We build and hire out inspection gear to order, one customer at a time: harbour surveyors, fish farms, dam owners. They keep asking for a tethered underwater ROV that two people can work from a small boat, and that can bring back a sample.

1. Volume: six a year, each built to order.
2. Depth: 150 m in the sea, sealed to IP68. Some jobs are in fresh water.
3. It must run from our console and tether: 300 V DC, 6.5 A at most, 750 W in normal running, with an earth core and a data pair. The tether is 9 mm thick and its plug 18 mm across. All exposed housings must be earthed.
4. It is lifted by the tether. The lifting point must bear a pull of 1 kN.
5. Mass in air: 25 kg at most. It stows in 1000 x 500 x 750 mm, slack tether not counted.
6. It must move ahead, up, down and sideways without turning, and make way into a current of 0.5 m/s. Moving sideways, it may heel 10 degrees at most, or the picture is useless.
7. The camera must look 50 degrees up and 50 degrees down. Much of the work is under hulls and pontoons, so surfaces overhead need their own light, aimed before the dive.
8. It must take hold of round objects from 5 to 60 mm across and up to 1 kg, turn them right round, and keep hold if the power fails. It must reach at least 100 mm past the camera's window, and the pilot must see what it grips.
9. If the power fails at sea, the vehicle must rise by itself.
10. The crew must be able to check every housing for leaks before a dive without opening it. The electronics must come out with hand tools, without taking the vehicle apart.

**Design reasoning**

**Where the upright propeller stands**

Four motions are needed: ahead, yaw, heave and sway. Two stern thrusters 140 mm either side of the centre line give the first two, and one thruster each gives heave and sway. The heave thruster has to stand on the centre line, or it rolls the vehicle.

That settles the hull. One long tube from stern to camera would be the simplest to seal, but it lies exactly where the heave thruster wants to be. I would then need two heave thrusters, one each side: a fifth motor, driver and pair of shaft seals. So I split the housing. A 100 mm electronics hull ends 46 mm behind the heave axis, the 70 mm thruster tube stands in the gap, and a separate 100 mm camera pod follows. Hull and stern thrusters lie side by side in two clamps. The tabs at the side rails are outermost, at 432 mm.

For the frame I consider polymer side plates, which need no welding. But the sway thruster's duct ends 208 mm from the centre line, so a plate there needs a hole of more than 126 mm just where it should carry load. A welded frame of 8 and 6 mm 316 rod lets the water through. The clamps are routed from 12 mm acetal, which also keeps aluminium housings off the steel. At pod and hull, where screws would bridge the two, nylon shoulder washers part them. Three places stay bridged: the tool's tube bears in its steel carriers, with a zinc anode on its cap, the lamp sits on a steel stalk, and the heave thruster's foot screws pass the keel. All three need regular inspection.

**Keeping 15 bar out**

Hull, pod, thrusters and tool are 6061 tubes with turned caps, each sealed by two radial O-rings. Dome and lamp window are sealed by face O-rings. At six vehicles a year, stock tube and bar on a lathe need no tooling. The weakest tube against collapse is the tool's, 90 mm with a 2.5 mm wall: 2E/(1-ν²) x (t/D)³ = 155,000 x (2.5/90)³ = 3.3 MPa, or 33 bar, about twice the working pressure. The bought acrylic dome is rated for 300 m, and the foam crushes at 30 bar.

Each rotating shaft that meets the sea has two PTFE-lip seals with grease between them and a steel ring backing the outer one. Every housing has a plug through which a vacuum can be drawn.

**Thrust without cavitation**

The motor is a dry 42 mm unit of 48 V and 150 W. Direct drive would save a gearbox, but at about 6,900 rpm the tips of a 107.6 mm propeller run at 39 m/s. That is a dynamic pressure of 770 kPa, far above the 100 kPa or so near the surface, so it would cavitate. Through a 4.3:1 planetary stage it turns at 1,600 rpm with 0.68 N m. The tips then run at 9 m/s, or 42 kPa. Those of the 151.6 mm heave propeller reach 12.7 m/s, or 83 kPa, so it may still cavitate near the surface at full speed. The coupling takes 1.7 N m, against a motor peak of 1.6. But the driver's 8 A would give at least 0.68 x 8 / 3.1 = 1.75, so its limit must come down or the coupling be stronger.

Taking the whole front as 0.43 x 0.59 m with a drag coefficient of 1, drag at 0.5 m/s is 0.5 x 1025 x 0.25 x 0.25 = 32 N. I expect about 48 N from each stern thruster, still to be measured. Ducts are turned from thick tube. Propellers are sintered in PA12, since 24 a year in three shapes don't justify a mould.

**A hand that rolls without letting go**

The gripper must roll right round and hold without current. An M8 screw does the holding, because its lead is far too shallow to be driven back. The grip motor's 0.6 N m gives about 700 N on the push rod. Each jaw gets half of that on a 28 mm lever, so about 85 N at the tip 113 mm out. Wide open, the links stand worse and about 47 N is left. At a friction of 0.2 the two jaws then hold 2 x 0.2 x 47 = 19 N, against 9.8 N for 1 kg in air, which leaves room for the acetal to relax.

If the grip motor sat fixed in the housing, one turn of the wrist would move the nut by 1.25 mm and could drop the sample. So the motor rides on the wrist gear and is fed through a slip ring. The roll motor's 0.5 N m becomes 0.5 x 59/17 = 1.7 N m. Seal drag takes an estimated 0.3, and a 1 kg sample 50 mm off the axis needs 0.5.

The jaws work about 57 degrees below the camera, so I give the camera 60 degrees of tilt each way, by a micro servo inside the dome. The lamp faces up and stands to starboard of that line of sight. It turns 31 degrees each way on its stalk and is locked by a wing screw.

**Swimming level**

About 11.6 litres of 200 kg/m³ PVC foam give 11.6 x (1.025 - 0.2) = 9.6 kg of lift, most of it high up. A second, smaller float round the tool carries the nose. Both are milled and painted. The top float is hollowed from below at the stern to set the trim, and a weight slides along a rod for the rest. It holds four steel slugs of 0.1 kg each in water, which come out for fresh water or a heavy sample.

**Power and heat**

An isolated converter turns 300 V into 48 V at up to 36 A. All drives at their peak together draw 34.4 A. Some 65 W of loss has to leave the hull, so two aluminium shoes press through gap pads on its wall. I estimate 0.33 K/W, or 21 K above the sea.

Eight wet-mate sockets in the rear cap serve tether, thrusters, pod, tool and lamp. The leads of thrusters, pod and tool run forward through windows in the clamps. The 18 mm tether plug passes the 19 mm bore of a mast at the stern. The pull itself goes to the lifting eye, not to the socket.

**Building and opening it**

Frame, skid and lifting rail are welded first. Thrusters, hull, pod, tool and lamp are closed and vacuum tested on the bench. The sway thruster and pod go on the frame, then hull and stern thrusters drop into the lower clamps, and the upper clamps bring spine and float. The heave thruster and skid follow. For service, the plugs come off and the rear cap draws out aft with the whole tray. Seven of the sockets in the rear cap are of one size, and crossed plugs could start the wrong propeller near someone's hands. So the seven are keyed differently, and their plugs are marked, as are those on the controller.

**Against the brief**

- Six a year: met; no part we make needs its own mould or die. Not costed.
- 150 m and IP68: met by calculation for the tubes, for the pod cap's 8 mm floor at 1.24 x 1.5 x (35 / 8)² = 36 MPa of 240, and for the lamp's acrylic window at 1.26 x 1.5 x (23 / 8)² = 16 of about 70; each housing still needs a pressure test.
- Supply: met for the 750 W. Four thrusters at 3.1 A and 48 V take 595 W; tool, lamp, electronics and losses bring it to about 750 W. With sway and heave held to a third and a quarter of their thrust, the four take only about 345 W, as power goes with thrust to the power of 1.5. All peaks together draw 34.4 x 48 / 300 = 5.5 A before losses; whether converter and tether keep that under 6.5 A has to be worked out, or the controller must stagger the peaks. The data pair feeds a modem, still to be matched to your console. Earthing is missed in part: the hull, the only housing that takes 300 V, is bonded to the tether's earth core, but thrusters, pod, tool and lamp have no earth core and rely on isolated supplies of 48 and 12 V. Each needs an earth wire to the hull, and its own parts bonded together as the hull's are; this also ties the hull to the steel frame, so the anodes must be resized.
- 1 kN lift: taken as a free ring, the 8 mm eye sees 0.318 x 1000 x 43 / 50.3 = 272 MPa. Annealed 316 yields at about 205, so it must be cold-drawn rod; at the rail's welds, which soften it, bending and pull come to 156 + 10 = 166 MPa. The whole path down to the clamps is to be proof tested.
- Mass: to be weighed. I estimate about 22 kg, which stands in the specification; the budget of 18.5 kg that I started from is too low. The deck board is another 0.9 x 0.48 x 0.018 x 650 = 5 kg, which would make 27 kg together, so it is carried by itself.
- Stowage: met, at about 871 x 432 x 665 mm with the tether's boot, or 900 x 480 x 683 mm on its deck board.
- Current: to be tested. The tether adds about 0.5 x 1025 x 0.25 x 1.2 x 0.009 = 1.4 N for each metre across the stream, so some 45 m of it uses up the 64 N in hand. At 150 m deep it takes 210 N: missed there. Do you need that current so deep? It calls for a clump weight on the tether, and until that is hauled up the vehicle can't surface: rising by itself would then be missed, so at that depth you can have only one of the two.
- Up and down: missed at full thrust. By my estimate the heave axis stands about 130 mm ahead of the centre of weight. That gives 60 x 0.13 = 8 N m, against a righting moment of about 22 x 9.81 x 0.043 = 9 N m, to which the wide float adds a little, so the vehicle would pitch steeply. The controller therefore caps it at a quarter, for about 12 degrees. Holding depth against 0.7 kg of lift already takes 7 N, and 7 x 0.13 / 9 = 0.10 drops the nose by about 6 degrees; with the slugs out it takes 11 N, for about 9 degrees. They also leave the tail lighter by 0.4 x 9.81 x 0.16 = 0.6 N m, for another 4, so their place must move towards the centre of weight.
- Heel: met by estimate. At full sideways thrust I expect 25 degrees, because that thruster hangs low. The controller holds it to a third, so the sine of the heel is 0.42 / 3 = 0.14, or about 8 degrees, and the pilot can't override it. Nor need it turn: should the drag act 0.2 m off that thruster's axis, the stern pair holds it with 16 x 0.2 / 0.28 = 11 N each way.
- Camera and light: met; the camera tilts 60 degrees each way, against 50, and the lamp faces up and is aimed by hand.
- Gripping: the jaws shut until they meet, open to about 100 mm, reach at least 120 mm past the dome and hold without current, so met. But a 1 kg stone weighs about 6 N in water, about 0.45 m ahead of the centre of weight, and will drop the nose by some 17 degrees; 1 kg of steel, at 9.81 x (1 - 1.025/7.85) = 8.5 N, by some 24. Where the slugs sit now, taking them out adds about 4 degrees to either; steering with a sample must be tested. The wrist has no encoder; the pilot watches it.
- Rising by itself: to be tested. I expect about 0.7 kg of lift in the sea, less whatever the tether weighs in water, so the tether must be close to neutral. With 0.6 litre less foam it would be 0.2 kg, and a 1 kg stone in the jaws, which stay shut, would sink it. So the top float is widened round the centre of weight, where that leaves the trim alone. With the slugs in, the stone leaves only 0.7 - 0.6 = 0.1 kg and 1 kg of steel would still sink it, so they come out before a dive for heavy samples, stone or steel: it then lifts 0.2 + 0.4 + 0.5 = 1.1 kg, against 0.87 for the steel. In fresh water, with the slugs out, about 0.5 kg is left, too little for a 1 kg stone: with one it sinks and has to be hauled up by the tether. What the earth wires and larger anodes will weigh has to be made up with more foam. Whether the capped heave thruster's 60 / 4 = 15 N can still dive against those 11 N must be tested.
- Leak check: met; every plug can be reached on the frame. The heave thruster's is in the side of its tail cap, as the foot would cover one in the end. The pod's is on top of its cap, as there is only about 14 mm of room behind one in the back. The lamp's is in the front of its body.
- Service: met; four M3 screws free the rear cap, and the spine passes 16 mm above the hull.

On deck it sits on two pads under the tool, with its tail down on the runner, about 5 degrees nose up. The pads stand 30 mm apart, so a rolling boat could topple it. Wide-set feet would cost lift in the water, so a plywood deck board of 900 x 480 x 18 mm comes with each vehicle, with two straps that run over the side rails to its edges. The vehicle stays on the tether until both are tight, and is back on it before they come off. With the weight about 0.3 m above it, the board tips only beyond 0.24 / 0.32 = 0.75, or 37 degrees.

The model that follows doesn't have the earth wires with their bonding, the larger anodes, the foam to carry them and the slugs' new place yet, and these hold up its release. Nor does it have the clump weight, which waits for your answer and doesn't. The deck board isn't drawn either: it is plain plywood, cut to the size above.

design.py (build123d, millimetres) builds the pieces and their assembly, and ends with product, the parts list, where each made piece names the folder of its shop programs. Its other words: bodies: what moves as one, the first standing still; joins: how the copies of a body hold; joints: a tree, each at 0 in the pose drawn; stops: copies that meet at the end of a range; loops: pins that close a linkage; couples: gears, screws, belts and cables; cables: drawn only; order: each copy with the way it comes from, and how far; show: about six seconds of the product at work; carries: the load of its use; yearly: how many are made in a year; spec: the ratings, loads, sizes and flows of such a product; drives: what moves each axis; tools: tool points with their payload; balances: it walks, flies, swims or balances. Part 1 of 5:

FILE: design.py
"""Tethered inspection ROV with a sampling skid. X points forward, Y to port; heights count from the hull's axis."""

import functools
import math
from bisect import bisect
from itertools import accumulate

from build123d import *


AXIS_Z = 309  # the hull's axis above the landing pads
# The working depth is 150 m (15 bar): housings, moving seals and foam are chosen for it.

# ---- Fits and standard sizes
PITCH = {2.2: 0.99, 2.5: 0.45, 3: 0.5, 4: 0.7, 5: 0.8, 6: 1, 8: 1.25, 10: 1.5, 14: 1.5}  # ISO metric threads
CLEAR = {2.5: 2.9, 3: 3.4, 4: 4.5, 5: 5.5, 6: 6.6, 8: 9}  # ISO 273 clearance holes
LEAD_IN = 0.5
SLIDE = 0.06  # off the shaft of a sliding fit
PRESS, BEARING_PRESS = 0.02, 0.006  # a dowel's hole is reamed this much under; a bearing's k5 and K7 seats are this tight
PRINT_PLAY = 0.3
SPLIT = 1  # each half of a clamp stops this short of the axis
BLEND = 4  # inside corners of routed and laser-cut outlines
FOLD_R = 4  # inside radius of the bends in tray and hangers
BEARING_608, BEARING_688, BEARING_6805 = (8, 22, 7, 12.5), (8, 16, 5, 10.6), (25, 37, 7, 28.8)  # bore, outside, width, inner ring
THRUST_BEARING, BEARING_SPACER = (8, 16, 5, 1.5), (12, 16, 1)  # F8-16M: bore, outside, height, washers; the ring that bears on the 688's outer ring alone
CIRCLIPS = {16: (16.8, 1, 2), 22: (23, 1, 2.5), 37: (39, 1.5, 3.6)}  # DIN 472 by bore: groove, thickness, ring width
E_CLIPS = {4: (3.2, 7, 0.6), 5: (4, 9, 0.7)}  # DIN 6799 by pin: groove, outside, thickness
CLIP_PLAY = 0.1
# Each moving seal is double, with grease between: the outer one, the steel ring that backs it on the pocket's step, and the inner one
SHAFT_SEALS, SPINDLE_SEALS = [(8, 16, 5), (8.4, 16, 1.6), (8, 14, 4)], [(25, 33, 5), (25.6, 32.8, 2), (25, 31, 4)]  # bore, outside, height
SEAL_ROOM = 0.3
COUPLING_D, COUPLING_L, COUPLING_GRIP, COUPLING_SCREW = 19, 22, 10, 4.5  # Oldham coupling; its set screws stand this far from the middle
SHAFT_D, FLAT_R, FLAT_L = 8, 3, 8  # shafts and their flats for set screws
MOTOR_BOSS = 2
CAP_HEADS, BUTTON_HEADS = {2.5: (4.5, 2.5, 2), 3: (5.5, 3, 2.5), 4: (7, 4, 3), 5: (8.5, 5, 4), 6: (10, 6, 5)}, {3: (5.7, 1.65, 2), 5: (9.5, 2.75, 3), 6: (10.5, 3.3, 4)}  # ISO 4762, ISO 7380: across, high, key
NUTS = {5: (8, 4.7, 6.2), 6: (10, 5.2, 7), 8: (13, 6.8, 9.2)}  # ISO 4032: across flats, high; ISO 7040: high
WASHERS = {4: (4.3, 9, 0.8), 5: (5.3, 10, 1), 6: (6.4, 12, 1.6), 8: (8.4, 16, 1.6), "large": (5.3, 15, 1)}  # ISO 7089, ISO 7093
LOCK_WASHERS = {3: (3.2, 6, 0.4), 4: (4.3, 8, 0.5)}  # DIN 6798: their teeth bite through the anodising
INSULATORS, INSULATOR_T = {4: (6, 9, 3.8), 6: (8, 12, 2.8)}, 1  # nylon shoulder washers by screw: hole, flange, shank; they part pod and hull from the steel frame
WING = (26, 13, 11, 6.5, 2)  # DIN 316 M5: span, height, boss, its height, wing
STANDOFFS = {3: (5.5, 6, 5.2), 4: (7, 8, 8)}  # across flats, stud, female thread
# Gear motors: diameter, gearbox, can, encoder, shaft, flat, shaft length, boss, bolt circle, thread
THRUST_MOTOR = (42, 30.5, 67, 10, 8, 7, 22, 25, 32, 4)
GRIP_MOTOR = (36, 33, 57, 0, 8, 7, 20, 22, 28, 3)
ROLL_MOTOR = (22, 25, 32, 0, 4, 3.5, 12, 12, 17, 2.5)
PORT, TETHER_PORT, LAMP_PORT = 10, 14, 6  # threads of the penetrators and bulkhead sockets
TEST_PORT, TEST_HEAD, TEST_BORE = 6, (10, 3, 4), 3  # the plugs by which hull, pod, thrusters and lamp are vacuum tested: thread; across, high, key; the bore beyond the thread in pod and lamp
PORT_FLATS, PORT_HEX, PORT_SHANK, VENT_H, PORT_H, ELBOW_H, LAMP_ELBOW_H, ELBOW_ARM = {6: 10, 10: 16, 14: 19}, 5, 8, 9, 22, 11, 9, 15
SOCKET_THREAD, SOCKET_H, CABLE_PLUG_D, CABLE_PLUG_H, CABLE_PLUG_SLEEVE = 14, 15, 18, 38, 20  # the wet-mate connectors on the hull
LEAD_D, THIN_LEAD_D, WIRE_D, TETHER_D, CABLE_BEND = 6, 4, 2.5, 9, 3.3  # the radius of a bend is in diameters

# ---- Pressure housings: tubes closed by spigots with two O-rings
HULL_WALL, WALL, SEAT_CUT = 3, 2.5, 1  # the wall of hull and pod, and of the smaller tubes; their ends are bored this much larger
CORD, SQUEEZE, GROOVE_RATIO, GROOVE_GAP = 2.5, 0.2, 1.33, 2
SPIGOT_L, SPIGOT_LAND = 20, 9  # the plain land takes the radial M3 screws
RELIEF, RELIEF_L, LAND_PLAY = 1.4, 7, 0.2  # a tube's mouth is wider than a free O-ring, which passes the screw holes untouched and meets a 20 degree lead-in beyond them
PRY_NOTCH = (10, 2)  # two in each screwed end of a tube take a blade that twists the cap out: width, depth
CAP_SCREW_AT, RADIAL_THREAD = 4.5, 5.5  # the radial screws from the tube's end, and the depth of their threads
CAP_THREAD, SHORT_THREAD, LAMP_THREAD, FOOT_THREAD, ANODE_THREAD, TRAY_THREAD, SADDLE_THREAD, YOKE_THREAD = 5, 7, 9, 9.5, 7.5, 7, 11, 15  # depths of the other blind threads
CAP_RIM, POD_RIM, CAP_SKIRT = 9, 12.5, 4.5  # wall of a hollow cap under its screws, the pod cap's round its mounting holes too, and the wall under the O-rings
FACE_GAP = 2  # the 2.5 mm face O-rings of dome and lamp window are squeezed to this

# ---- Thrusters: z along the shaft, from the tube's end
STERN_D, LIFT_D, THRUSTER_L = 60, 70, 182
STERN_X, STERN_Y, LIFT_Z = -358, 140, 165
SWAY_X, SWAY_Y, SWAY_Z = -108, 126, -108
CAP_BAND, NOSE_CONE, NOSE_L, NOSE_D = 13, 8, 36, 32
TAIL_L, TAIL_TAPER, TAIL_FLOOR, LIFT_TAIL_FLOOR = 20, 18, 10, 14
TAIL_TEST_R, LIFT_TEST = 15, (LIFT_D / 2 - 2, 110)  # the upright thruster's test plug is in the side of its cap, clear of the foot: radius and angle
BOSS_D, BOSS_L, BOSS_BORE = 40, 8, 28  # the motor mount's seat on the shaft cap
MOUNT_D, MOUNT_FLOOR, MOTOR_Z, KEY_HOLE_D = 45, 5, -58, 6
OUTER_BEARING_Z, INNER_BEARING_Z, SHAFT_COLLAR_D, SHOULDER_D = 15, -8, 11.5, 18
COUPLING_Z, SHAFT_END, SHAFT_THREAD, CENTRE_HOLE = -35, 78, 5, 2  # the depth of the shaft's 60 degree centre holes
HUB_SHAFT_D, SEAL_LAND_END = 7, 37  # the shaft steps down beyond its ground land, so that no lip touches the drive pin's hole
HUB_D, HUB_Z, HUB_L, DRIVE_PIN_Z, DRIVE_PIN_D, DRIVE_PIN_L = 20, 43, 25, 45.5, 3, 16  # the hub's slot shuts the drive pin in
SHAFT_STEP = HUB_Z + HUB_L + PRINT_PLAY  # the nut clamps its washer on this shoulder, and not on the plastic hub
BLADES, BLADE_Z, TIP_GAP = 3, 56, 1.2
STERN_PITCH, LIFT_PITCH = 110, 60
STERN_BLADE = [(7, 15, 4.5), (20, 24, 3.6), (36, 34, 2.8), (56, 38, 2)]  # radius, chord, thickness
LIFT_BLADE = [(7, 16, 5), (26, 32, 4), (52, 46, 3), (78, 36, 2)]
SPIDER_T, SPIDER_TIP, STERN_ARM, LIFT_ARM, SPIDER_SCREW_R, ARMS = 4, 9, 12, 18, 12, 3  # the arms taper from their width on the axis to the tip
DUCT_Z = NOSE_L + SPIDER_T
DUCT_D, DUCT_BORE, DUCT_L, DUCT_LIP, DUCT_EXIT_D, DUCT_SCREW_R = 126, 110, 42, 4, 115, 59.5
RING_D, RING_BORE, RING_L, RING_BEAD_D, RING_BEAD_L, RING_SCREW_R = 166, 154, 25, 172, 8, 80
GUARD_D, GUARD_R, GUARD_ANGLES, GUARD_RISE, GUARD_SUNK = 5, 81.5, (128, -13), 15, 6
GUARD_HOLE, GUARD_SLOT_L = GUARD_D + 0.1, 7  # a hole locates the bar's front leg, and a slot along the bar takes up its span as bent; both are filled with marine epoxy

# ---- Hull and camera pod
HULL_D, HULL_X, AFT_TUBE_L, SHORT_TUBE_L = 100, -408, 260, 78
MID_RING_L, MID_RING_D = 8, 104
FLANGE_L, REAR_FLOOR, FRONT_FLANGE_L, CAP_FLOOR, FRONT_POCKET_D = 10, 12, 16, 8, 62
PORT_R, PORTS, ANODE_R = 29, 8, 38
REAR_TEST, EARTH_STUD = (15, 157.5), (32, -67.5)  # radius and angle on the rear cap, between its sockets
ANODE_D, ANODE_T = 22, 6
MID_X = HULL_X + AFT_TUBE_L
FRONT_X = MID_X + MID_RING_L + SHORT_TUBE_L
POD_X, POD_PORT_Y, POD_SCREW = 62, 18, (20, 36)
POD_TEST = (48.5, 5.5, 32)  # the pod's test plug stands on a flat on top of its cap: the flat's radius, the plug's place along the flange, and the radius where its bore meets the room inside
PORT_RING_X = POD_X + SHORT_TUBE_L
BEZEL_D, BEZEL_TIP_D, BEZEL_L, BEZEL_BAND, BEZEL_SCREW_R, PORT_FLANGE_L, PORT_BORE = 116, 97, 22, 10, 54, 4, 74
DOME_R, DOME_WALL, DOME_SKIRT, DOME_FLANGE_D, DOME_FLANGE_T, DOME_LAND_D = 45, 4, 16, 100, 4, 87
TILT_X = PORT_RING_X + PORT_FLANGE_L + FACE_GAP + DOME_SKIRT
TILT, TILT_RANGE = 40, 60
BALL_R, BALL_W, CHEEK_Y, BALL_BACK, CAMERA_SEAT = 38, 48, 19.5, 11, 17
CAMERA_D, CAMERA_FACE, CAMERA_BOARD, CAMERA_HOLES, CAMERA_LEDS, CAMERA_LED_R, LENS_D, LED_D = 28, 35, 34, 14, 7, 10, 12, 4
BRACKET_D, BRACKET_T, BRACKET_SCREW_R, TONGUE_R, TONGUE_T, PIVOT_ARM_T = 90, 3, 40.5, 11.5, 7, 5.5
SERVO_L, SERVO_W, SERVO_AXIS, SERVO_EARS, SERVO_HOLES = 22.8, 12.2, 6.1, 32.3, 27.8  # 13 g micro servo
SERVO_UP, SERVO_DOWN, SERVO_EAR_T, SERVO_COLLAR, HORN_TOP, HORN_T, HORN_SCREW_R = 6.8, 15.9, 2.5, 10.8, 15, 2.5, 7
BRACKET_X, BRACKET_WINDOWS, BRACKET_WINDOW_D = PORT_RING_X - SPIGOT_L, [(-4, 22), (-4, -22)], 14
SERVO_SPLINE, SERVO_MID = 4.8, SERVO_AXIS - SERVO_L / 2
TAPPING_D, TAPPING_L, TAPPING_HEAD, TAPPING_PILOT, TAPPING_CLEAR, TAPPING_BOSS, TILT_PIN_D = 2.2, 6.5, (4.2, 1.8), 1.7, 2.5, (6, 4), 3

# ---- Electronics on the tray: length, width, height, screw places
TRAY_T, TRAY_Z, TRAY_W, TRAY_END, TRAY_TAB_W, TRAY_TAB_TOP, TRAY_NECK, TRAY_SCREW_Y, TRAY_SCREW_Z = 4, -12, 69, -100, 38, 14, 18, 12, 7
TRAY_FORK, TRAY_WING_W, TRAY_WING_L = (10, 14), 86, 120  # the tab is forked round the depth sensor's lead; the wings carry the heat shoes
SHOE_L, SHOE_H, SHOE_Y, SHOE_SCREW_Y, SHOE_SCREW_PITCH = 117, 16, 35, 39, 45  # two shoes lead the converter's and the drivers' heat into the hull's wall: 0.33 K/W to the sea
GAP_PAD_T, GAP_PAD_FITTED = 1.5, 1.2
SHOE_R = HULL_D / 2 - HULL_WALL - GAP_PAD_FITTED
PROBE_X, PROBE_Y, PROBE_D, PROBE_Z = -381, 5, 4, -45.5  # the leak probe's tip stands 1 mm off the bilge, next to the sockets and 20 below the converter
TRAY_X = HULL_X - FLANGE_L + REAR_FLOOR
MODULE_BASE = 2.5
EARTH_LUG = (8, 0.8, 8, 4.5, 7)  # ring, thickness, reach, barrel and its height
CONVERTER = (117, 56, 13, [(x, y) for x in (-53, 53) for y in (-24, 24)])
DRIVER = (56, 30, 15, [(-24, 0), (24, 0)])
SMALL_MODULE = (58, 22, 11, [(-25, 0), (25, 0)])
COMPASS = (30, 22, 8, [(-11.5, 0), (11.5, 0)])
JUNCTION = (30, 12, 10, [(-11.5, 0), (11.5, 0)])
SMALL_JUNCTION = (30, 10, 10, JUNCTION[3])
CONVERTER_X, DRIVER_X, DRIVER_Y, SMALL_MODULE_X, SMALL_MODULE_Y, COMPASS_X = -315, (-345, -281), 16.5, -208, 12.5, -119
BOARD_X, BOARD_L, BOARD_W, BOARD_T, BOARD_EDGE, BOARD_HOLE, BOARD_LIFT = -194, 104, 64, 1.6, 4, 3.2, 6
BOARD_PLUGS = {"supply": (-44, 11), "tool": (-44, -10), "pod": (-26, 25), "modem": (-2, 25), "lamp": (-30, -25), "bus": (-14, -25), "leak": (45, 16), "compass": (45, 1), "depth": (45, -15)}
BOARD_HOLES = [(i * (BOARD_L / 2 - BOARD_EDGE), j * (BOARD_W / 2 - BOARD_EDGE)) for i in (-1, 1) for j in (-1, 1)]

# ---- Yokes and clamps
YOKE_X, YOKE_T = (STERN_X - CAP_BAND / 2, STERN_X + THRUSTER_L + CAP_BAND / 2), 12
YOKE_H, YOKE_TOP, YOKE_FOOT, YOKE_RING, YOKE_BEAM, YOKE_EAR, YOKE_END = 66, 35, 60, 8, 21, 9, 194
YOKE_SCREW_Y, YOKE_BOLT_Y, EAR_BOLT_Y, WINDOW_Y, WINDOW = 26, 88, 187, 69, 16
STAY_D, STAY_Z, STAY_BOSS_D, STAY_PRESS = 4, 35, 14, 0.05  # a stay joins the upper yokes over each stern thruster
STAY_L = YOKE_X[1] - YOKE_X[0] + YOKE_T
SWAY_CLAMP_Y, SWAY_BOLT, SWAY_CLAMP_END, SWAY_EAR = (-40, 60), 45, 52, 12
SADDLE_X, SADDLE_W = FRONT_X + FRONT_FLANGE_L / 2, 40
FOOT_D, FOOT_BORE, FOOT_SCREW_R = 52, 22, 19
FOOT_L = LIFT_Z - THRUSTER_L - TAIL_L + YOKE_H

# ---- Welded frame
PLATE_T, KEEL_T, ROD_D, THIN_ROD_D = 4, 3, 8, 6
KEEL_Z = -YOKE_H - KEEL_T
KEEL_X, KEEL_W, DECK_W, KEEL_ARM, SKID_ARM = (-412, 110), 22, 60, 18, 26
RIB_T, RIB_Y, RIB = 2, 29, [(-162, 6), (-70, 18, 30), (-20, 18, 30), (106, 7)]  # two ribs carry the keel's bow past the saddle: x and height
BUSH_HOLE, BUSH_BORE, BUSH_L, BUSH_FLANGE, BUSH_SLIT = 19, 9.5, 6, (24, 2), 0.5  # the holes in keel and spine let a cable's plug through, and a slit bush follows it
KEEL_WINDOWS = [(SWAY_X, 70, 38), (73.5, 26, 32)]  # middle, length, width
POD_PAD_T, POD_PLATE_W, POD_PLATE_NECK, POD_PLATE_TOP, POD_PLATE_SIDE, POD_WINDOW = 2, 84, 54, 44, 22, (70, 40)
POD_PLATE_X = POD_X - FLANGE_L - POD_PAD_T - PLATE_T
COLLAR_D, COLLAR_BORE, COLLAR_L, COLLAR_Z, COLLAR_CORD = 84, 74, 12, 134, 5
BOW_HOOP_Y, BOW_HOOP_X, BOW_HOOP_LOW, BOW_HOOP_FOOT = (COLLAR_D + THIN_ROD_D) / 2, POD_PLATE_X + PLATE_T / 2, -35, -5
BOW_HOOP = [(-22, 0, COLLAR_Z), (BOW_HOOP_X, 0, COLLAR_Z, 30), (BOW_HOOP_X, 0, BOW_HOOP_LOW, 24), (BOW_HOOP_FOOT, 0, BOW_HOOP_LOW, 12), (BOW_HOOP_FOOT, 0, -YOKE_H)]
HOOP_X, HOOP_Y, HOOP_R, HOOP_TOP, HOOP_LOW, HOOP_BAR_Z, HOOP_SEAM_Z = -10, 158, 45, 130, -38, 50, 28
HOOP = [(-HOOP_R, 0, HOOP_SEAM_Z + 0.2), (-HOOP_R, 0, HOOP_TOP, HOOP_R), (HOOP_R, 0, HOOP_TOP, HOOP_R), (HOOP_R, 0, HOOP_LOW, HOOP_R), (-HOOP_R, 0, HOOP_LOW, HOOP_R), (-HOOP_R, 0, HOOP_SEAM_Z - 0.2)]
HOOP_BAR_L = 2 * HOOP_R - THIN_ROD_D
RAIL_Y, RAIL_Z, RAIL_NOSE_Y = 208, ROD_D / 2 - YOKE_EAR, HOOP_Y + (ROD_D + THIN_ROD_D) / 2
SIDE_RAIL = [(-412, RAIL_Y, 0), (-122, RAIL_Y, 0, 30), (-70, RAIL_NOSE_Y, 0, 30), (40, RAIL_NOSE_Y, 0)]
ARCH_X, ARCH_R, ARCH_H = -236, 44, 56
ARCH = [(-ARCH_R, 0, 0), (-ARCH_R, 0, ARCH_H, ARCH_R), (ARCH_R, 0, ARCH_H, ARCH_R), (ARCH_R, 0, 0)]
CROSS_X, CROSS_KNEES = -42, (80, 128)
CROSS_END_Z = HOOP_LOW + HOOP_R - math.sqrt(HOOP_R**2 - (CROSS_X - HOOP_X) ** 2)
CROSS_HALF = [(CROSS_KNEES[0], KEEL_Z - ROD_D / 2, 16), (CROSS_KNEES[1], CROSS_END_Z, 16), (HOOP_Y - THIN_ROD_D / 2, CROSS_END_Z)]
CROSS_ROD = [(0, -y, *rest) for y, *rest in CROSS_HALF[::-1]] + [(0, y, *rest) for y, *rest in CROSS_HALF]
BOW_GUARD_Y, BOW_GUARD_X, BOW_GUARD_Z = 42, (85, 113), THIN_ROD_D / 2 - YOKE_H
BOW_GUARD = [(BOW_GUARD_X[0], -BOW_GUARD_Y, BOW_GUARD_Z), (BOW_GUARD_X[1], -BOW_GUARD_Y, BOW_GUARD_Z, 12), (184, 0, -104, 10), (BOW_GUARD_X[1], BOW_GUARD_Y, BOW_GUARD_Z, 12), (BOW_GUARD_X[0], BOW_GUARD_Y, BOW_GUARD_Z)]
TAB_T, TAB_W, TAB_BACK, TAB_REACH = 3, 16, 7, 29

# ---- Float, spine and lifting rail
# The floats are closed-cell PVC buoyancy foam of grade HCP 30 (200 kg/m3, crushed at 30 bar), painted, without a glass skin
FLOAT_LOW, FLOAT_TOP, FLOAT_MID, FLOAT_KEEL, FLOAT_FULL, FLOAT_LEAN = YOKE_H + PLATE_T, 223, 134, 40, (3.5, 6), 2  # the body before its belly is cut flat
FLOAT_STATIONS = [(-442, 116, 202), (-400, 122, 217), (-330, 127, FLOAT_TOP), (-250, 131, FLOAT_TOP), (-170, 132, FLOAT_TOP), (-90, 118, FLOAT_TOP), (-45, 100, 219), (0, 76, 210)]  # x, half width, top
FLOAT_SIDE = [(-450, 138), (-300, 138, 70), (-250, FLOAT_LOW), (-130, FLOAT_LOW, 300), (-5, 92), (-64, 212), (-84, 230), (-450, 230)]  # stern arch, belly and raked bow
# The float is hollowed from below and floods, most at the stern and to starboard: so the vehicle floats level within 1.5 degrees while its thrusters are off, with 0.7 kg of lift in the sea
HOLLOWS, HOLLOW_BLEND = [(-428, -268, -100, 80, 168), (-300, -200, -100, -30, 168), (-416, -280, -82, 68, 197)], 14  # x from and to, y from and to, ceiling
VENTS, VENT_D = (-400, -300), 5  # they let the air out, under the top rail
SCOOP = [(38, FLOAT_LOW), (72, 145), (90, 230)]  # radius and height of the hollow round the upright thruster
TOP_RAIL_X, TOP_RAIL_Y, TOP_RAIL_Z, LEG_END, POST_END, LEG_THREAD = (-450, -104), ROD_D / 2, 233, 54, 198, 30
TOP_RAIL = [(TOP_RAIL_X[0], 0, LEG_END), (TOP_RAIL_X[0], 0, TOP_RAIL_Z, 12), (TOP_RAIL_X[1], 0, TOP_RAIL_Z, 12), (TOP_RAIL_X[1], 0, POST_END)]
EYE_X, EYE_R, EYE_Z = -172, 43, 280  # the eye is bent from cold-drawn rod, for the tether's 1 kN
EYE = [(-EYE_R, 0, LEG_END), (-EYE_R, 0, EYE_Z, EYE_R), (EYE_R, 0, EYE_Z, EYE_R), (EYE_R, 0, LEG_END)]
EYE_LEGS = [(EYE_X + side * EYE_R, -TOP_RAIL_Y) for side in (-1, 1)]
SLEEVE_D, SLEEVE_BORE, SLEEVE_HOLE, POST_HOLE, DISC_D, DISC_T, HEAD_POCKET = 14, 9, 14.25, 8.5, 22, 2, (14, 5)
MAST_X, MAST_D, MAST_WALL, MAST_TOP = -498, 22, 1.5, 250  # the tether's plug passes its bore
BRACE_Z, BRACE_RIM, WELD_PLAY = 185, 4, 0.2  # the brace steadies the mast on the rail's stern leg
SPINE_W, SPINE_TAIL_W, SPINE_OVER, SPINE_TAIL_OVER = 26, 36, 14, 17
TERMINATION_D, TERMINATION_L, TERMINATION_FLANGE, BOOT_L, LOOP_H = 16, 72, 3, 34, 118
TERMINATION_SUNK, TERMINATION_GROOVE = 20, (3.2, 1)  # a set screw in the mast enters the groove in its spigot
SHACKLE_D, SHACKLE_W, SHACKLE_L, BIGHT_R, BIGHT_L, SEIZING_L = 5, 10, 20, 7.5, 22, 26
SHACKLE_PIN_Z = EYE_Z - ROD_D / 2 + SHACKLE_L + SHACKLE_D / 2
STRAND, STRAND_TOP = TETHER_D / 2 + 0.1, SHACKLE_PIN_Z + BIGHT_L + SEIZING_L

# ---- Tool skid: s runs along the tool from the tube's rear end, w upward
TOOL_X, TOOL_Z, TOOL_PITCH = -150, -194, 6.5
TOOL_D, TOOL_L, TOOL_FLANGE_D, TOOL_FLANGE_L, TOOL_REAR_FLOOR = 90, 225, 114, 8, 12
TOOL_PORTS = [(16, 10), (-2, -22), (-14, 20)]  # penetrator, vent and anode on the rear cap
TIE_R, TIE_D, TIE_FRONT, TIE_REAR, TIE_LONG_REAR, TIE_THREAD = 51.5, 5, 242, -17, -104, 16
TIE, LONG_TIE = ([(0, 0, start), (0, 0, TIE_FRONT)] for start in (TIE_REAR, TIE_LONG_REAR))
HANGER_S, HANGER_T, HANGER_R, HANGER_BORE, HANGER_NECK = (165, 212), 3, 58, TOOL_D + 0.6, 44  # the tube bears in the hangers' bores
HANGER_WINDOW = (102, 36, 20)  # height, length, width
SKID_BOLT_X, SKID_BOLT_Y = (50, 97), 60
RUNNER_Z, RUNNER_X, TRIM_Z, SOCKET_X, SOCKET_D, SOCKET_L, STRUT_X, SKID_TAIL_X = -262, -512, -218, -522, 12, 36, -496, -402
STRUT_Z = KEEL_Z - TAB_T - THIN_ROD_D / 2
STRUT = [(STRUT_X, 0, TRIM_Z + SOCKET_D / 2), (STRUT_X, 0, TRIM_Z + 24, 12), (SKID_TAIL_X - TAB_REACH - 6, 0, STRUT_Z, 12), (SKID_TAIL_X - 14, 0, STRUT_Z)]
TRIM_ROD_X, TRIM_LINK_S, TRIM_LINK_W = (-526, -180), -75, 14
TRIM_X, TRIM_D, TRIM_CAP_L, TRIM_BODY_L, TRIM_END, TRIM_EDGE = -392, 38, 56, 96, 4, 6
CORE_D, CORE_L, CORE_HUB_D, CORE_HUB_L, TRIM_SCREW_AT = 32, 8, 16, 14, 9  # the weight slides along its rod and sets the pitch
BALLAST, BALLAST_L, BALLAST_BORE = 4, 19, 6.5  # steel slugs of 0.1 kg in water each, between cap and core; they come out for fresh water or a heavy sample
NOSE_TUBE_D, NOSE_END, RETAINER_T, RETAINER_SCREW_R = 46, 345, 2, 19.75
HOUSING_POCKET = (29.5, 15, 66)  # three pockets lighten the wrist housing: radius, width, angle
SPINDLE_S, SPINDLE_END, SPINDLE_COLLAR_D, WRIST_BEARING_S = 180, 365, 28, (210, 300)
SCREW_BEARING_S, SCREW_COLLAR_D, SCREW_COLLAR_L, SCREW_END, SCREW_THREAD, NUT_BORE, NUT_BORE_END = 183, 14, 3, 236, 32, 14, 275
SCREW_COLLAR_S = SCREW_BEARING_S + BEARING_688[2] + BEARING_SPACER[2] + THRUST_BEARING[2]  # a thrust bearing lies on each side of the collar
NUT_S, NUT_L, NUT_THREAD, PUSH_ROD_D, ROD_TIP_D, ROD_TIP_L, KEY_PIN_D, KEY_PIN_L, KEY_SLOT = 213, 48, 33, 8, 6, 10, 3, 26, 3.1
KEY_PIN_S = NUT_S + NUT_L - ROD_TIP_L / 2
GRIP_SHUT, GRIP_OPEN = -6.25, 9  # the push rod's travel from where it is drawn: each jaw shuts by 12 degrees, until they meet, and opens by 23
GRIP_OVERRUN = 2  # the key slot runs on for the pins' play and the jaws' spring, so that shut jaws get the whole force
MODULE, PINION_TEETH, GEAR_TEETH, GEAR_W, BACKLASH = 0.8, 17, 59, 6, 0.08
GEAR_S, GEAR_HUB_D, GEAR_HUB_L, GEAR_FLAT, PINION_HUB_D, PINION_HUB_L = 181, 35, 13, 0.8, 11, 6
ROLL_OFFSET = MODULE * (PINION_TEETH + GEAR_TEETH) / 2
MOTOR_PLATE_T, MOTOR_PLATE_D, MOTOR_PLATE_BORE, MOTOR_PILOT_PLAY = 3, 82, 42, 0.03
PILLAR_R, PILLAR_D, PILLAR_L, PILOT_D, PILLAR_SUNK = 32, 10, 30, 6, 10  # three pillars in reamed holes fix the gears' centre distance
ROLL_MOTOR_S = TOOL_L - SPIGOT_L - PILLAR_L - MOTOR_PLATE_T
# The grip motor turns with the wrist, on a boss of its gear, so that rolling leaves the jaws as they are; a slip ring feeds it
GRIP_MOTOR_S, CARRIER_D, CARRIER_FLOOR, GEAR_BOSS_D, GEAR_BOSS_L = 147, 37, 3, 34, 8
STANDOFF_L, SLIP_HUB_D, SLIP_ARM = 65, 32, 12
SLIP_BODY, SLIP_FLANGE, SLIP_ROTOR, SLIP_SCREW_R = (12.5, 14), (28, 2), (8, 12), 10.5  # the slip ring: diameters and lengths
MOTOR_TAIL_L, DRIVE_SLEEVE = 4, (7.6, 11, 11)  # a rubber sleeve on the motor's rear boss turns its rotor: bore, outside, length
GRIP_TAIL_S, SLIP_S = GRIP_MOTOR_S - sum(GRIP_MOTOR[1:4]), ROLL_MOTOR_S - WASHERS[4][2] - 2 * STANDOFF_L - MOTOR_PLATE_T
GRIP_COUPLING_S = GRIP_MOTOR_S + GRIP_MOTOR[6] + COUPLING_L / 2 - COUPLING_GRIP
TOOL_FLOAT_STATIONS = [(128, 80, -90, 86, 2.6), (165, 85, -92, 92, 2.6), (215, 84, -88, 92, 2.7), (245, 79, -72, 92, 2.8), (275, 70, -60, 91, 2.8), (298, 62, -57, 80, 2.6), (322, 53, -53, 56, 2.4), (350, 37, -38, 37, 2.2)]  # s, half width, bottom, top, fullness
TOOL_FLOAT_EDGE = 22
CHANNEL_END, CHANNEL_BLEND, FOAM_PLAY, NECK_SLOT = 254, 10, 0.5, (-5, 15, 24)  # the slots for the hangers' necks: from, to, depth
STALK_W, STALK_SLOT = 72, (60, 77, 12)  # the slot's bottom, top and depth
FOAM_BOLTS, FOAM_SEAT, FOAM_POCKET_D = [(190, 65), (172, -65), (278, 42)], 45, 16
BOLT_SLEEVE_D, BOLT_SLEEVE_HOLE, BOLT_SLEEVE_L = 8, 8.25, 2 * FOAM_SEAT - FOAM_PLAY  # sleeves stop the bolts before they crush the foam
PAD_S, PAD_Y, PAD_SEAT, PAD_D, PAD_T, PAD_EDGE, PAD_STEM = 190, 15, -86, 24, 7, 3, (8, 12)  # the vehicle lands on a pad under each half

# ---- Gripper: u runs forward from the jaws' pivots
PIVOT_S, PIVOT_W, PIVOT_D, LUG_R, LUG_W = 383, 50, 5, 9, 26
HEAD_BACK, HEAD_FRONT, HEAD_H, HEAD_W, HEAD_BEVEL, HEAD_FLOOR, HEAD_BLEND = -29, 15, 52, 44, 5, -14, 8
HEAD_SCREW_S, DIMPLE, DIMPLE_D = 359.5, 2.5, 4.1
JAW_T, JAW_PLAY, LINK_T, LINK_W, LINK_PIN_D, LINK_PIN_L = 12, 0.15, 3, 10, 4, 18
LINK_ROOM = (66, JAW_T + 2 * LINK_T + 1, 5.5)  # length, width, corners
LUG_WINDOW, LUG_WINDOW_R = [(28.5, -10), (28.5, 4), (43, -4)], 1.75
CLIP_ROOM, CLIP_ROOM_DEEP = (42, 24, 5.5), 10  # room for the heads and clips of the crosshead's pins
PIN_HEAD, PIN_PLAY, PIN_END = (3, 1.5), 0.2, 1  # a headed pin: how much wider and how thick its head is, its end play, and the collar beyond its clip
LEVER, CROSS_PIN, CROSSHEAD_L = (1, 28), (18, 11.5), 12  # link pins: on a jaw from its pivot, on the crosshead from the axis
LINK_GRIP = JAW_T + 2 * (JAW_PLAY + LINK_T)
LINK_L = math.dist((LEVER[0], PIVOT_W - LEVER[1]), CROSS_PIN)
PALM_D, PALM_END, PALM_FLATS, PALM_STUD, PALM_THREAD = 20, 54, 17, 6, 9
CROSSHEAD_S = PIVOT_S + CROSS_PIN[0] - CROSSHEAD_L / 2
JAW_HEEL = [(9, 9, 4), (7, 34, 5.5), (-5, 34, 5.5), (-9, -11, 8)]
LONG_JAW = [(42, 3, 40), (80, 30, 30), (115, 43, 3), (111, 56, 2), (74, 44, 3), (66, 45, 1), (59, 31, 12), (36, 16, 40), *JAW_HEEL]
SHORT_JAW = [(44, 0, 60), (82, 1, 12), (91, 8, 1.5), (80, 18, 1), (73, 14, 6), (40, 14, 30), *JAW_HEEL]  # its hooked tip shuts flat on the long jaw's teeth
TOOTH_R, LONG_TEETH, SHORT_TEETH = 2.5, [(74.5 + 7.5 * k, 45.1 + 2.4 * k) for k in range(5)], [(58 + 8 * k, 15) for k in range(2)]

# ---- Lamp: z is the way it shines
LAMP_X, LAMP_Y, LAMP_Z, LAMP_LEAN = 295, -33, -143, 15
LAMP_D, LAMP_BACK, LAMP_BACK_D, LAMP_RIM, LAMP_FLOOR, LAMP_FACE, LAMP_ROOM_D, LAMP_LAND_D = 66, -14, 30, -8, 7, 10, 42, 46
WINDOW_D, WINDOW_T, LAMP_BEZEL_T, LAMP_MOUTH_D, LAMP_SCREW_R = 52, 8, 12, 44, 29.6
LAMP_BOARD_D, LAMP_BOARD_HOLE, LAMP_BOARD_SCREW_R, LAMP_LEDS, LAMP_LED_R, LAMP_PLUG_X, LAMP_PORT_THREAD = 41, 5, 9, 12, 17, 11, 9
SWIVEL_D, SWIVEL_L, SWIVEL_SEAT, SWIVEL_STUD, SWIVEL_BORE_L, WING_SCREW_AT, WING_SCREW_L = 16, 26, 31.5, 11, 22, 16, 40
STOP_PIN_D, STOP_NOTCH = 2, (10, 3)  # a pin through the stalk lies in a notch in the swivel: the lamp turns 31 degrees each way, clear of the jaws
SWIVEL_X = LAMP_X - SWIVEL_SEAT - SWIVEL_L


# ---------------------------------------------------------------- Places
def facing(origin, z_dir, x_dir):
    return Location(Plane(origin, x_dir=x_dir, z_dir=z_dir))


def circle_of(radius, z, count, start=0, down=False):
    """Places on a bolt circle; their z looks out of the face."""
    return [Rot(0, 0, start + 360 * k / count) * Pos(radius, 0, z) * Rot(180 * down, 0, 0) for k in range(count)]


def round_about(radius, z, count=3, start=0):
    """Places round a cylinder; their z looks outward."""
    return [Rot(0, 0, start + 360 * k / count) * Pos(radius, 0, z) * Rot(0, 90, 0) for k in range(count)]


def up(z):
    return Pos(0, 0, z)


def down(z):
    return Pos(0, 0, z) * Rot(180, 0, 0)


def forward(x, y=0, z=0):
    return facing((x, y, z), (1, 0, 0), (0, 0, 1))


def aft(x, y=0, z=0):
    return facing((x, y, z), (-1, 0, 0), (0, 0, 1))


def edge_holes(places, height):
    """Places in the edge of a clamp; their z looks away from its split."""
    return [Pos(x, height, YOKE_T / 2) * Rot(-90, 0, 0) for x in places]


SIDES = (-1, 1)
VEHICLE = up(AXIS_Z)
SKID = Pos(TOOL_X, 0, TOOL_Z) * Rot(0, TOOL_PITCH, 0)  # x along the tool, z up
TOOL = SKID * forward(0)  # z along the tool, x up
CRADLE = Pos(TILT_X, 0, 0) * Rot(0, -TILT, 0)
SERVO = facing((TILT_X, CHEEK_Y - HORN_TOP, 0), (0, 1, 0), (1, 0, 0))
LAMP = Pos(LAMP_X, LAMP_Y, LAMP_Z) * Rot(LAMP_LEAN, 0, 0)
THRUSTERS = [aft(STERN_X, -STERN_Y), aft(STERN_X, STERN_Y), facing((SWAY_X, SWAY_Y, SWAY_Z), (0, 1, 0), (0, 0, -1)), up(LIFT_Z)]
THRUSTER_D, THRUSTER_NAMES = [STERN_D, STERN_D, STERN_D, LIFT_D], ["starboard", "port", "sway", "lift"]
PROPELLERS, JAWS = ["Right-hand propeller", "Left-hand propeller", "Right-hand propeller", "Lift propeller"], {1: ("Short jaw", "upper"), -1: ("Long jaw", "lower")}
GRIP, SWIVEL, POD_PLATE = TOOL * up(PIVOT_S), LAMP * forward(SWIVEL_X - LAMP_X), facing((POD_PLATE_X, 0, 0), (1, 0, 0), (0, 1, 0))


def on_skid(s, y, w):
    return tuple((SKID * Pos(s, y, w)).position)


TRIM_ROD_W = (TRIM_Z - on_skid(TRIM_LINK_S + TAB_T / 2, 0, 0)[2]) / math.cos(math.radians(TOOL_PITCH))
RUNNER_FRONT = TOOL_X + (HANGER_S[0] + (RUNNER_Z - THIN_ROD_D / 2 - TOOL_Z) * math.sin(math.radians(TOOL_PITCH))) / math.cos(math.radians(TOOL_PITCH))
RUNNER = [(RUNNER_FRONT, 0, RUNNER_Z), (RUNNER_X, 0, RUNNER_Z, 22), (RUNNER_X, 0, TRIM_Z - SOCKET_D / 2)]
STALK = [on_skid(HANGER_S[1] + HANGER_T, 0, STALK_W), (*on_skid(324, 0, STALK_W), 16), (SWIVEL_X - 20, LAMP_Y, LAMP_Z, 16), (SWIVEL_X + SWIVEL_BORE_L, LAMP_Y, LAMP_Z)]
GUARD_FEET = [Rot(0, 0, angle) * Pos(GUARD_R, 0, DUCT_Z + RING_L) for angle in GUARD_ANGLES]
GUARD_SLOT = Pos(GUARD_FEET[0].position) * Rot(0, 0, sum(GUARD_ANGLES) / 2 + 90)
GUARD = [(foot.position.X, foot.position.Y, foot.position.Z + rise, *bend) for foot, rise, *bend in
         [(GUARD_FEET[0], -GUARD_SUNK), (GUARD_FEET[0], GUARD_RISE, 8), (GUARD_FEET[1], GUARD_RISE, 8), (GUARD_FEET[1], -GUARD_SUNK)]]

# Hole patterns, each in the coordinates of the piece that is tapped for it
SPIDER_HOLES = circle_of(SPIDER_SCREW_R, NOSE_L, ARMS)
MOUNT_SCREW_Z = -SPIGOT_L - BOSS_L / 2
MOUNT_HOLES = round_about(BOSS_D / 2, MOUNT_SCREW_Z, start=60)
MOUNT_SCREWS = round_about(MOUNT_D / 2, MOUNT_SCREW_Z, start=60)
COUPLING_HOLES = [round_about(COUPLING_D / 2, side * COUPLING_SCREW, 1)[0] for side in SIDES]
DRIVE_PIN_HOLE = round_about(HUB_SHAFT_D / 2, DRIVE_PIN_Z, 1)
KEY_HOLE = round_about(MOUNT_D / 2, COUPLING_Z - COUPLING_SCREW, 1)
DUCT_HOLES, RING_HOLES = (circle_of(radius, DUCT_Z, ARMS, down=True) for radius in (DUCT_SCREW_R, RING_SCREW_R))
FOOT_HOLES = circle_of(FOOT_SCREW_R, TAIL_L, 3, 180)
TAIL_TEST_HOLES = {STERN_D: circle_of(TAIL_TEST_R, TAIL_L, 1), LIFT_D: round_about(LIFT_TEST[0], CAP_BAND / 2, 1, LIFT_TEST[1])}
MAST_HOLE = round_about(MAST_D / 2, MAST_TOP - FLOAT_LOW - TERMINATION_SUNK / 2, 1, 180)
STAY_HOLES = [Pos(side * STERN_Y, STAY_Z, YOKE_T) for side in SIDES]
REAR_PORTS = circle_of(PORT_R, FLANGE_L, PORTS)
SENSOR_PORT, REAR_TEST_HOLE = [up(FLANGE_L)], circle_of(REAR_TEST[0], FLANGE_L, 1, REAR_TEST[1])
EARTH_HOLE = circle_of(EARTH_STUD[0], FLANGE_L - REAR_FLOOR, 1, EARTH_STUD[1], down=True)
TRAY_HOLES = [Pos(TRAY_SCREW_Z, side * TRAY_SCREW_Y) * down(FLANGE_L - REAR_FLOOR) for side in SIDES]
FRONT_ANODE = circle_of(ANODE_R, FRONT_FLANGE_L, 1, -90)  # to port, where a key passes the upright thruster
SADDLE_HOLE = round_about(HULL_D / 2, FRONT_FLANGE_L / 2, 1, 180)
POD_PORTS = circle_of(POD_PORT_Y, FLANGE_L, 1, 90)
POD_TEST_HOLE = round_about(POD_TEST[0], POD_TEST[1], 1)
POD_HOLES = [Pos(i * POD_SCREW[1], j * POD_SCREW[0], FLANGE_L) for i in SIDES for j in SIDES]
BEZEL_HOLES = circle_of(BEZEL_SCREW_R, PORT_FLANGE_L, 6, 30, down=True)
BRACKET_HOLES = circle_of(BRACKET_SCREW_R, -SPIGOT_L, 3, 60, down=True)
POD_JUNCTION = aft(BRACKET_X - BRACKET_T, -26)
SERVO_EAR_HOLES = [Pos(SERVO_MID + side * SERVO_HOLES / 2, 0) for side in SIDES]
CAMERA_SCREWS = [aft(CAMERA_SEAT, i * CAMERA_HOLES, j * CAMERA_HOLES) for i in SIDES for j in SIDES]
HORN_SCREWS = [Pos(side * HORN_SCREW_R, BALL_W / 2, 0) * Rot(-90, 0, 0) for side in SIDES]
TILT_PIN = Pos(0, -BALL_W / 2, 0) * Rot(-90, 0, 0)
TIE_HOLES = circle_of(TIE_R, TOOL_FLANGE_L, 3)
TOOL_REAR_HOLES = [Pos(w, -y, TOOL_FLANGE_L) for w, y in TOOL_PORTS]
TOOL_JUNCTION = Pos(-6, 0) * down(TOOL_FLANGE_L - TOOL_REAR_FLOOR)
TOOL_JUNCTION_HOLES = [TOOL_JUNCTION * Pos(x, y) for x, y in JUNCTION[3]]
PILLAR_HOLES, SLIP_HOLES = circle_of(PILLAR_R, -SPIGOT_L, 3, down=True), circle_of(SLIP_SCREW_R, 0, 3, down=True)
GEAR_BOSS_HOLES, CARRIER_SCREWS = (round_about(d / 2, GEAR_S - GEAR_BOSS_L / 2, start=60) for d in (GEAR_BOSS_D, CARRIER_D))
CARRIER_KEY_HOLE = round_about(CARRIER_D / 2, GRIP_COUPLING_S - COUPLING_SCREW, 1)
RETAINER_HOLES = circle_of(RETAINER_SCREW_R, NOSE_END - TOOL_L, 3)
GEAR_SCREW_S, PINION_SCREW_S = GEAR_S + GEAR_W + GEAR_HUB_L / 2, GEAR_S - PINION_HUB_L / 2
LAMP_HOLES = circle_of(LAMP_SCREW_R, LAMP_FACE, 4, 45)
LAMP_BOARD_HOLES = circle_of(LAMP_BOARD_SCREW_R, LAMP_FLOOR, 2, 90)
SWIVEL_HOLE = round_about(SWIVEL_SEAT, 0, 1, 180)
LAMP_TEST_HOLE = round_about(SWIVEL_SEAT, 0, 1)
CORE_S = TRIM_CAP_L + TRIM_BODY_L - TRIM_END - CORE_L
CORE_HOLE = round_about(CORE_HUB_D / 2, CORE_S + CORE_L + (CORE_HUB_L + TRIM_END) / 2, 1)
TRIM_CAP_HOLE = round_about(TRIM_D / 2, TRIM_SCREW_AT, 1, 90)
SOCKET_HOLE = round_about(SOCKET_D / 2, SOCKET_L / 2, 1, -90)
MODULES = {
    "Main converter": (CONVERTER, [Pos(CONVERTER_X, 0) * down(TRAY_Z)]),
    "Thruster driver": (DRIVER, [Pos(x, side * DRIVER_Y, TRAY_Z + TRAY_T) for x in DRIVER_X for side in SIDES]),
    "Auxiliary converter": (SMALL_MODULE, [Pos(SMALL_MODULE_X, -SMALL_MODULE_Y) * down(TRAY_Z)]),
    "Tether modem": (SMALL_MODULE, [Pos(SMALL_MODULE_X, SMALL_MODULE_Y) * down(TRAY_Z)]),
    "Compass": (COMPASS, [Pos(COMPASS_X, 0, TRAY_Z + TRAY_T)]),
    "Leak probe": (JUNCTION, [Pos(PROBE_X, 0) * down(TRAY_Z) * Rot(0, 0, 90)]),
}
MODULE_HOLES = [place * Pos(x, y) for sizes, places in MODULES.values() for place in places for x, y in sizes[3]]
SHOES = [Pos(CONVERTER_X, 0) * Rot(0, 0, angle) for angle in (0, 180)]
SHOE_HOLES = [Pos(k * SHOE_SCREW_PITCH, SHOE_SCREW_Y) * down(TRAY_Z + TRAY_T) for k in (-1, 0, 1)]
SHOE_SCREWS = [shoe * hole * up(TRAY_T) for shoe in SHOES for hole in SHOE_HOLES]
POST_HOLES = [Pos(BOARD_X + x, y, TRAY_Z + TRAY_T) for x, y in BOARD_HOLES]
GEAR_HOLE, PINION_HOLE = round_about(GEAR_HUB_D / 2, GEAR_SCREW_S, 1), round_about(PINION_HUB_D / 2, PINION_SCREW_S, 1)
HEAD_HOLES = round_about(HEAD_H / 2, HEAD_SCREW_S - PIVOT_S, 2)
DIMPLES, KEY_PIN_HOLE = round_about(BEARING_6805[0] / 2, HEAD_SCREW_S, 2), round_about(NUT_BORE / 2, KEY_PIN_S, 1)
PIVOT_HOLES = [facing((side * PIVOT_W, LUG_W / 2, 0), (0, 1, 0), (-side, 0, 0)) for side in SIDES]
WING_SCREW_HOLE = round_about(SWIVEL_D / 2, WING_SCREW_AT, 1)
STOP_PIN_HOLE = [SWIVEL * hole for hole in round_about(THIN_ROD_D / 2, STOP_NOTCH[1] / 2, 1, 90)]
BEAM_HOLES, EAR_HOLES = edge_holes([-YOKE_BOLT_Y, YOKE_BOLT_Y], YOKE_BEAM), edge_holes([-EAR_BOLT_Y, EAR_BOLT_Y], YOKE_EAR)
STRAP_HOLES = edge_holes([-SWAY_BOLT, SWAY_BOLT], SWAY_EAR)
SADDLE_HOLES = edge_holes([-SWAY_BOLT, SWAY_BOLT], KEEL_Z - SWAY_Z) + [hole * down(0) for hole in edge_holes([-SWAY_BOLT, SWAY_BOLT], SPLIT)]
YOKE_SCREW_HOLES = edge_holes([-YOKE_SCREW_Y, YOKE_SCREW_Y], YOKE_H)
SWAY_HOLES = [(SWAY_X + side * SWAY_BOLT, y) for y in SWAY_CLAMP_Y for side in SIDES]
SKID_HOLES = [(x, side * SKID_BOLT_Y) for x in SKID_BOLT_X for side in SIDES]
YOKE_HOLES = [(x, side * YOKE_SCREW_Y) for x in YOKE_X for side in SIDES]
FOOT_SCREWS = [(hole.position.X, hole.position.Y) for hole in FOOT_HOLES]
KEEL_HOLES = {4: FOOT_SCREWS, 5: [*SWAY_HOLES, (SKID_TAIL_X, 0)], 6: [*YOKE_HOLES, *SKID_HOLES]}
KEEL_ARMS = [*[(x, KEEL_ARM, -YOKE_TOP - 3, YOKE_TOP + 3) for x in YOKE_X], *[(SWAY_X + side * SWAY_BOLT, KEEL_ARM, SWAY_CLAMP_Y[0] - KEEL_ARM / 2, SWAY_CLAMP_Y[1] + KEEL_ARM / 2) for side in SIDES],
             (BOW_HOOP_FOOT, KEEL_ARM, -BOW_HOOP_Y - KEEL_ARM / 2, BOW_HOOP_Y + KEEL_ARM / 2), *[(x, SKID_ARM, -SKID_BOLT_Y - KEEL_ARM / 2, SKID_BOLT_Y + KEEL_ARM / 2) for x in SKID_BOLT_X]]

KEEL_STRIPS = [(*KEEL_X, -KEEL_W / 2, KEEL_W / 2), (YOKE_X[1], KEEL_X[1], -DECK_W / 2, DECK_W / 2), *[(x - width / 2, x + width / 2, y0, y1) for x, width, y0, y1 in KEEL_ARMS]]


def wall(d):
    return HULL_WALL if d == HULL_D else WALL


def seat(d):
    """The bored end of a tube of diameter d."""
    return d - 2 * wall(d) + SEAT_CUT


def spigot_land(d):
    """The step of a spigot that fills a tube's mouth."""
    return seat(d) + RELIEF - LAND_PLAY


def seal_levels(seals, mouth):
    """Where the outer seal, its backing ring and the inner seal stand in a pocket that opens upward."""
    outer = mouth - SEAL_ROOM - seals[0][2]
    return outer, outer - seals[1][2], outer - seals[1][2] - SEAL_ROOM - seals[2][2]


def motor_holes(motor, z=0):
    return circle_of(motor[8] / 2, z, 4, 45)


def radial_holes(d, radius, z):
    """Three on a thruster; four on hull and pod, where a key passes between spine, keel and thrusters."""
    return round_about(radius, z, 4, 45) if d == HULL_D else round_about(radius, z)


def cap_holes(d):
    """The radial screws of a spigot that points to -z, in a tube of diameter d."""
    return radial_holes(d, spigot_land(d) / 2, -CAP_SCREW_AT)


def tube_holes(d, length):
    return radial_holes(d, d / 2, CAP_SCREW_AT) + radial_holes(d, d / 2, length - CAP_SCREW_AT)


MID_RING_HOLES = cap_holes(HULL_D) + [down(MID_RING_L) * hole for hole in cap_holes(HULL_D)]


# ---------------------------------------------------------------- Sketches and cutters
def outline(points, plane=Plane.XY):
    """A polygon on a plane; a third number rounds that corner."""
    with BuildSketch(plane) as sketch:
        Polygon(*[point[:2] for point in points], align=None)
        for x, y, radius in [point for point in points if len(point) > 2]:
            fillet(sketch.vertices().sort_by_distance((x, y, 0))[0], radius)
    return sketch.sketch


def half_section(*points):
    """Radius and height of a turned piece's corners."""
    return outline(points, Plane.XZ)


def ring_section(bore, d, z0, z1, lead=LEAD_IN):
    r, rim = bore / 2, d / 2
    return half_section((r + lead, z0), (rim - lead, z0), (rim, z0 + lead), (rim, z1 - lead), (rim - lead, z1), (r + lead, z1), (r, z1 - lead), (r, z0 + lead))


def mirrored(half):
    """The corners of an outline that is alike on both sides of x = 0."""
    return half + [(-x, *rest) for x, *rest in half[::-1]]


def hexagon(flats, z=0):
    with BuildSketch(Plane.XY.offset(z)) as sketch:
        RegularPolygon(flats / 2, 6, major_radius=False)
    return sketch.sketch


def tapered_bar(first, second, length):
    """Two circles a length apart along x, and the tangents between them."""
    slope = math.asin((first - second) / (2 * length))
    side = [(x + d / 2 * math.sin(slope), d / 2 * math.cos(slope)) for x, d in ((length, second), (0, first))]
    with BuildSketch() as bar:
        Polygon(*side, *[(x, -y) for x, y in side[::-1]], align=None)
        Circle(first / 2)
        with Locations((length, 0)):
            Circle(second / 2)
    return bar.sketch


def inside_corners(sketch):
    """The corners of an outline at which the material wraps round."""
    face, around = sketch.face(), [Vector(0.3, 0).rotate(Axis.Z, 15 + 45 * k) for k in range(8)]
    return [corner for corner in face.outer_wire().vertices() if sum(face.is_inside(Vector(corner) + step) for step in around) > 4]


def pilot_depth(d, thread):
    return thread + math.ceil(4 * PITCH[d]) / 2


@functools.cache
def tapped(d, thread):
    """A blind tapped hole below z = 0: the thread at its major diameter, and the tap drill's hole beyond it."""
    core, deep = round(d - PITCH[d], 1) / 2, pilot_depth(d, thread)
    with BuildPart() as hole:
        revolve(half_section((0, 1), (d / 2, 1), (d / 2, -thread), (core, -thread), (core, -deep), (0, -deep - 0.6 * core)), Axis.Z)
    return hole.part


def gland(d):
    """Root diameter, width and middles of the two O-ring grooves (ISO 3601 static radial glands)."""
    width = round(GROOVE_RATIO * CORD, 1)
    return seat(d) - 2 * CORD * (1 - SQUEEZE), width, [SPIGOT_LAND + width / 2 + k * (width + GROOVE_GAP) for k in range(2)]


def spigot_side(d):
    """Corners of a spigot from its tip up to its shoulder at z = 0."""
    r, (root, width, middles) = (seat(d) - SLIDE) / 2, gland(d)
    points = [(r - LEAD_IN, -SPIGOT_L), (r, 2 * LEAD_IN - SPIGOT_L)]
    for z in middles[::-1]:
        points += [(r, -z - width / 2), (root / 2, -z - width / 2), (root / 2, -z + width / 2), (r, -z + width / 2)]
    return points + [(r, -RELIEF_L - 0.4), (spigot_land(d) / 2, 0.2 - RELIEF_L), (spigot_land(d) / 2, 0)]


def cap_hollow(d, floor, thick=CAP_RIM):
    """Corners of the room inside a cap, from its floor down to the spigot's tip."""
    rim, skirt = seat(d) / 2 - thick, seat(d) / 2 - CAP_SKIRT
    return [(rim, floor, 0.8), (rim, -SPIGOT_LAND), (skirt, -SPIGOT_LAND, 0.8), (skirt, -SPIGOT_L)]


def bearing_seats(r, collar, rear, front, width, rear_width=None):
    """Corners of a shaft's two k5 seats and the collar between them, going up."""
    tight, start = r + BEARING_PRESS / 2, rear - (rear_width or width)
    return [(r, start), (tight, start + 1), (tight, rear), (collar, rear), (collar, front), (tight, front), (tight, front + width - 1), (r, front + width)]


def seal_pocket(seals, mouth):
    """Corners of a stepped pocket, going down to the passage for the shaft."""
    wide, narrow, (_, step, floor) = seals[0][1] / 2, seals[2][1] / 2, seal_levels(seals, mouth)
    return [(wide + LEAD_IN, mouth), (wide, mouth - 2 * LEAD_IN), (wide, step), (narrow + 0.3, step), (narrow, step - 0.6), (narrow, floor)]


def clip_groove(bore, z):
    """Corners of a circlip's groove that ends at z, going down."""
    groove, thick, _ = CIRCLIPS[bore]
    return [(bore / 2, z), (groove / 2, z), (groove / 2, z - thick - CLIP_PLAY), (bore / 2, z - thick - CLIP_PLAY)]


def make_rod(points, d):
    """A rod through corner points; a fourth number is the bend's radius."""
    corners = [Vector(point[:3]) for point in points]
    with BuildPart() as rod:
        with BuildLine():
            last = corners[0]
            for before, corner, after, point in zip(corners, corners[1:], corners[2:], points[1:]):
                come, go, radius = (corner - before).normalized(), (after - corner).normalized(), point[3]
                reach = radius * math.tan(math.radians(come.get_angle(go)) / 2)
                if (corner - come * reach - last).length > 0.01:
                    Line(last, corner - come * reach)
                last = corner + go * reach
                TangentArc(corner - come * reach, last, tangent=come)
            Line(last, corners[-1])
        with BuildSketch(Plane(corners[0], z_dir=corners[1] - corners[0])):
            Circle(d / 2)
        sweep()
    return rod.part


def make_ring(d, length, bore=0):
    """A plain length of rod or tube, or a disc."""
    with BuildPart() as rod:
        with BuildSketch():
            Circle(d / 2)
            if bore:
                Circle(bore / 2, mode=Mode.SUBTRACT)
        extrude(amount=length)
    return rod.part
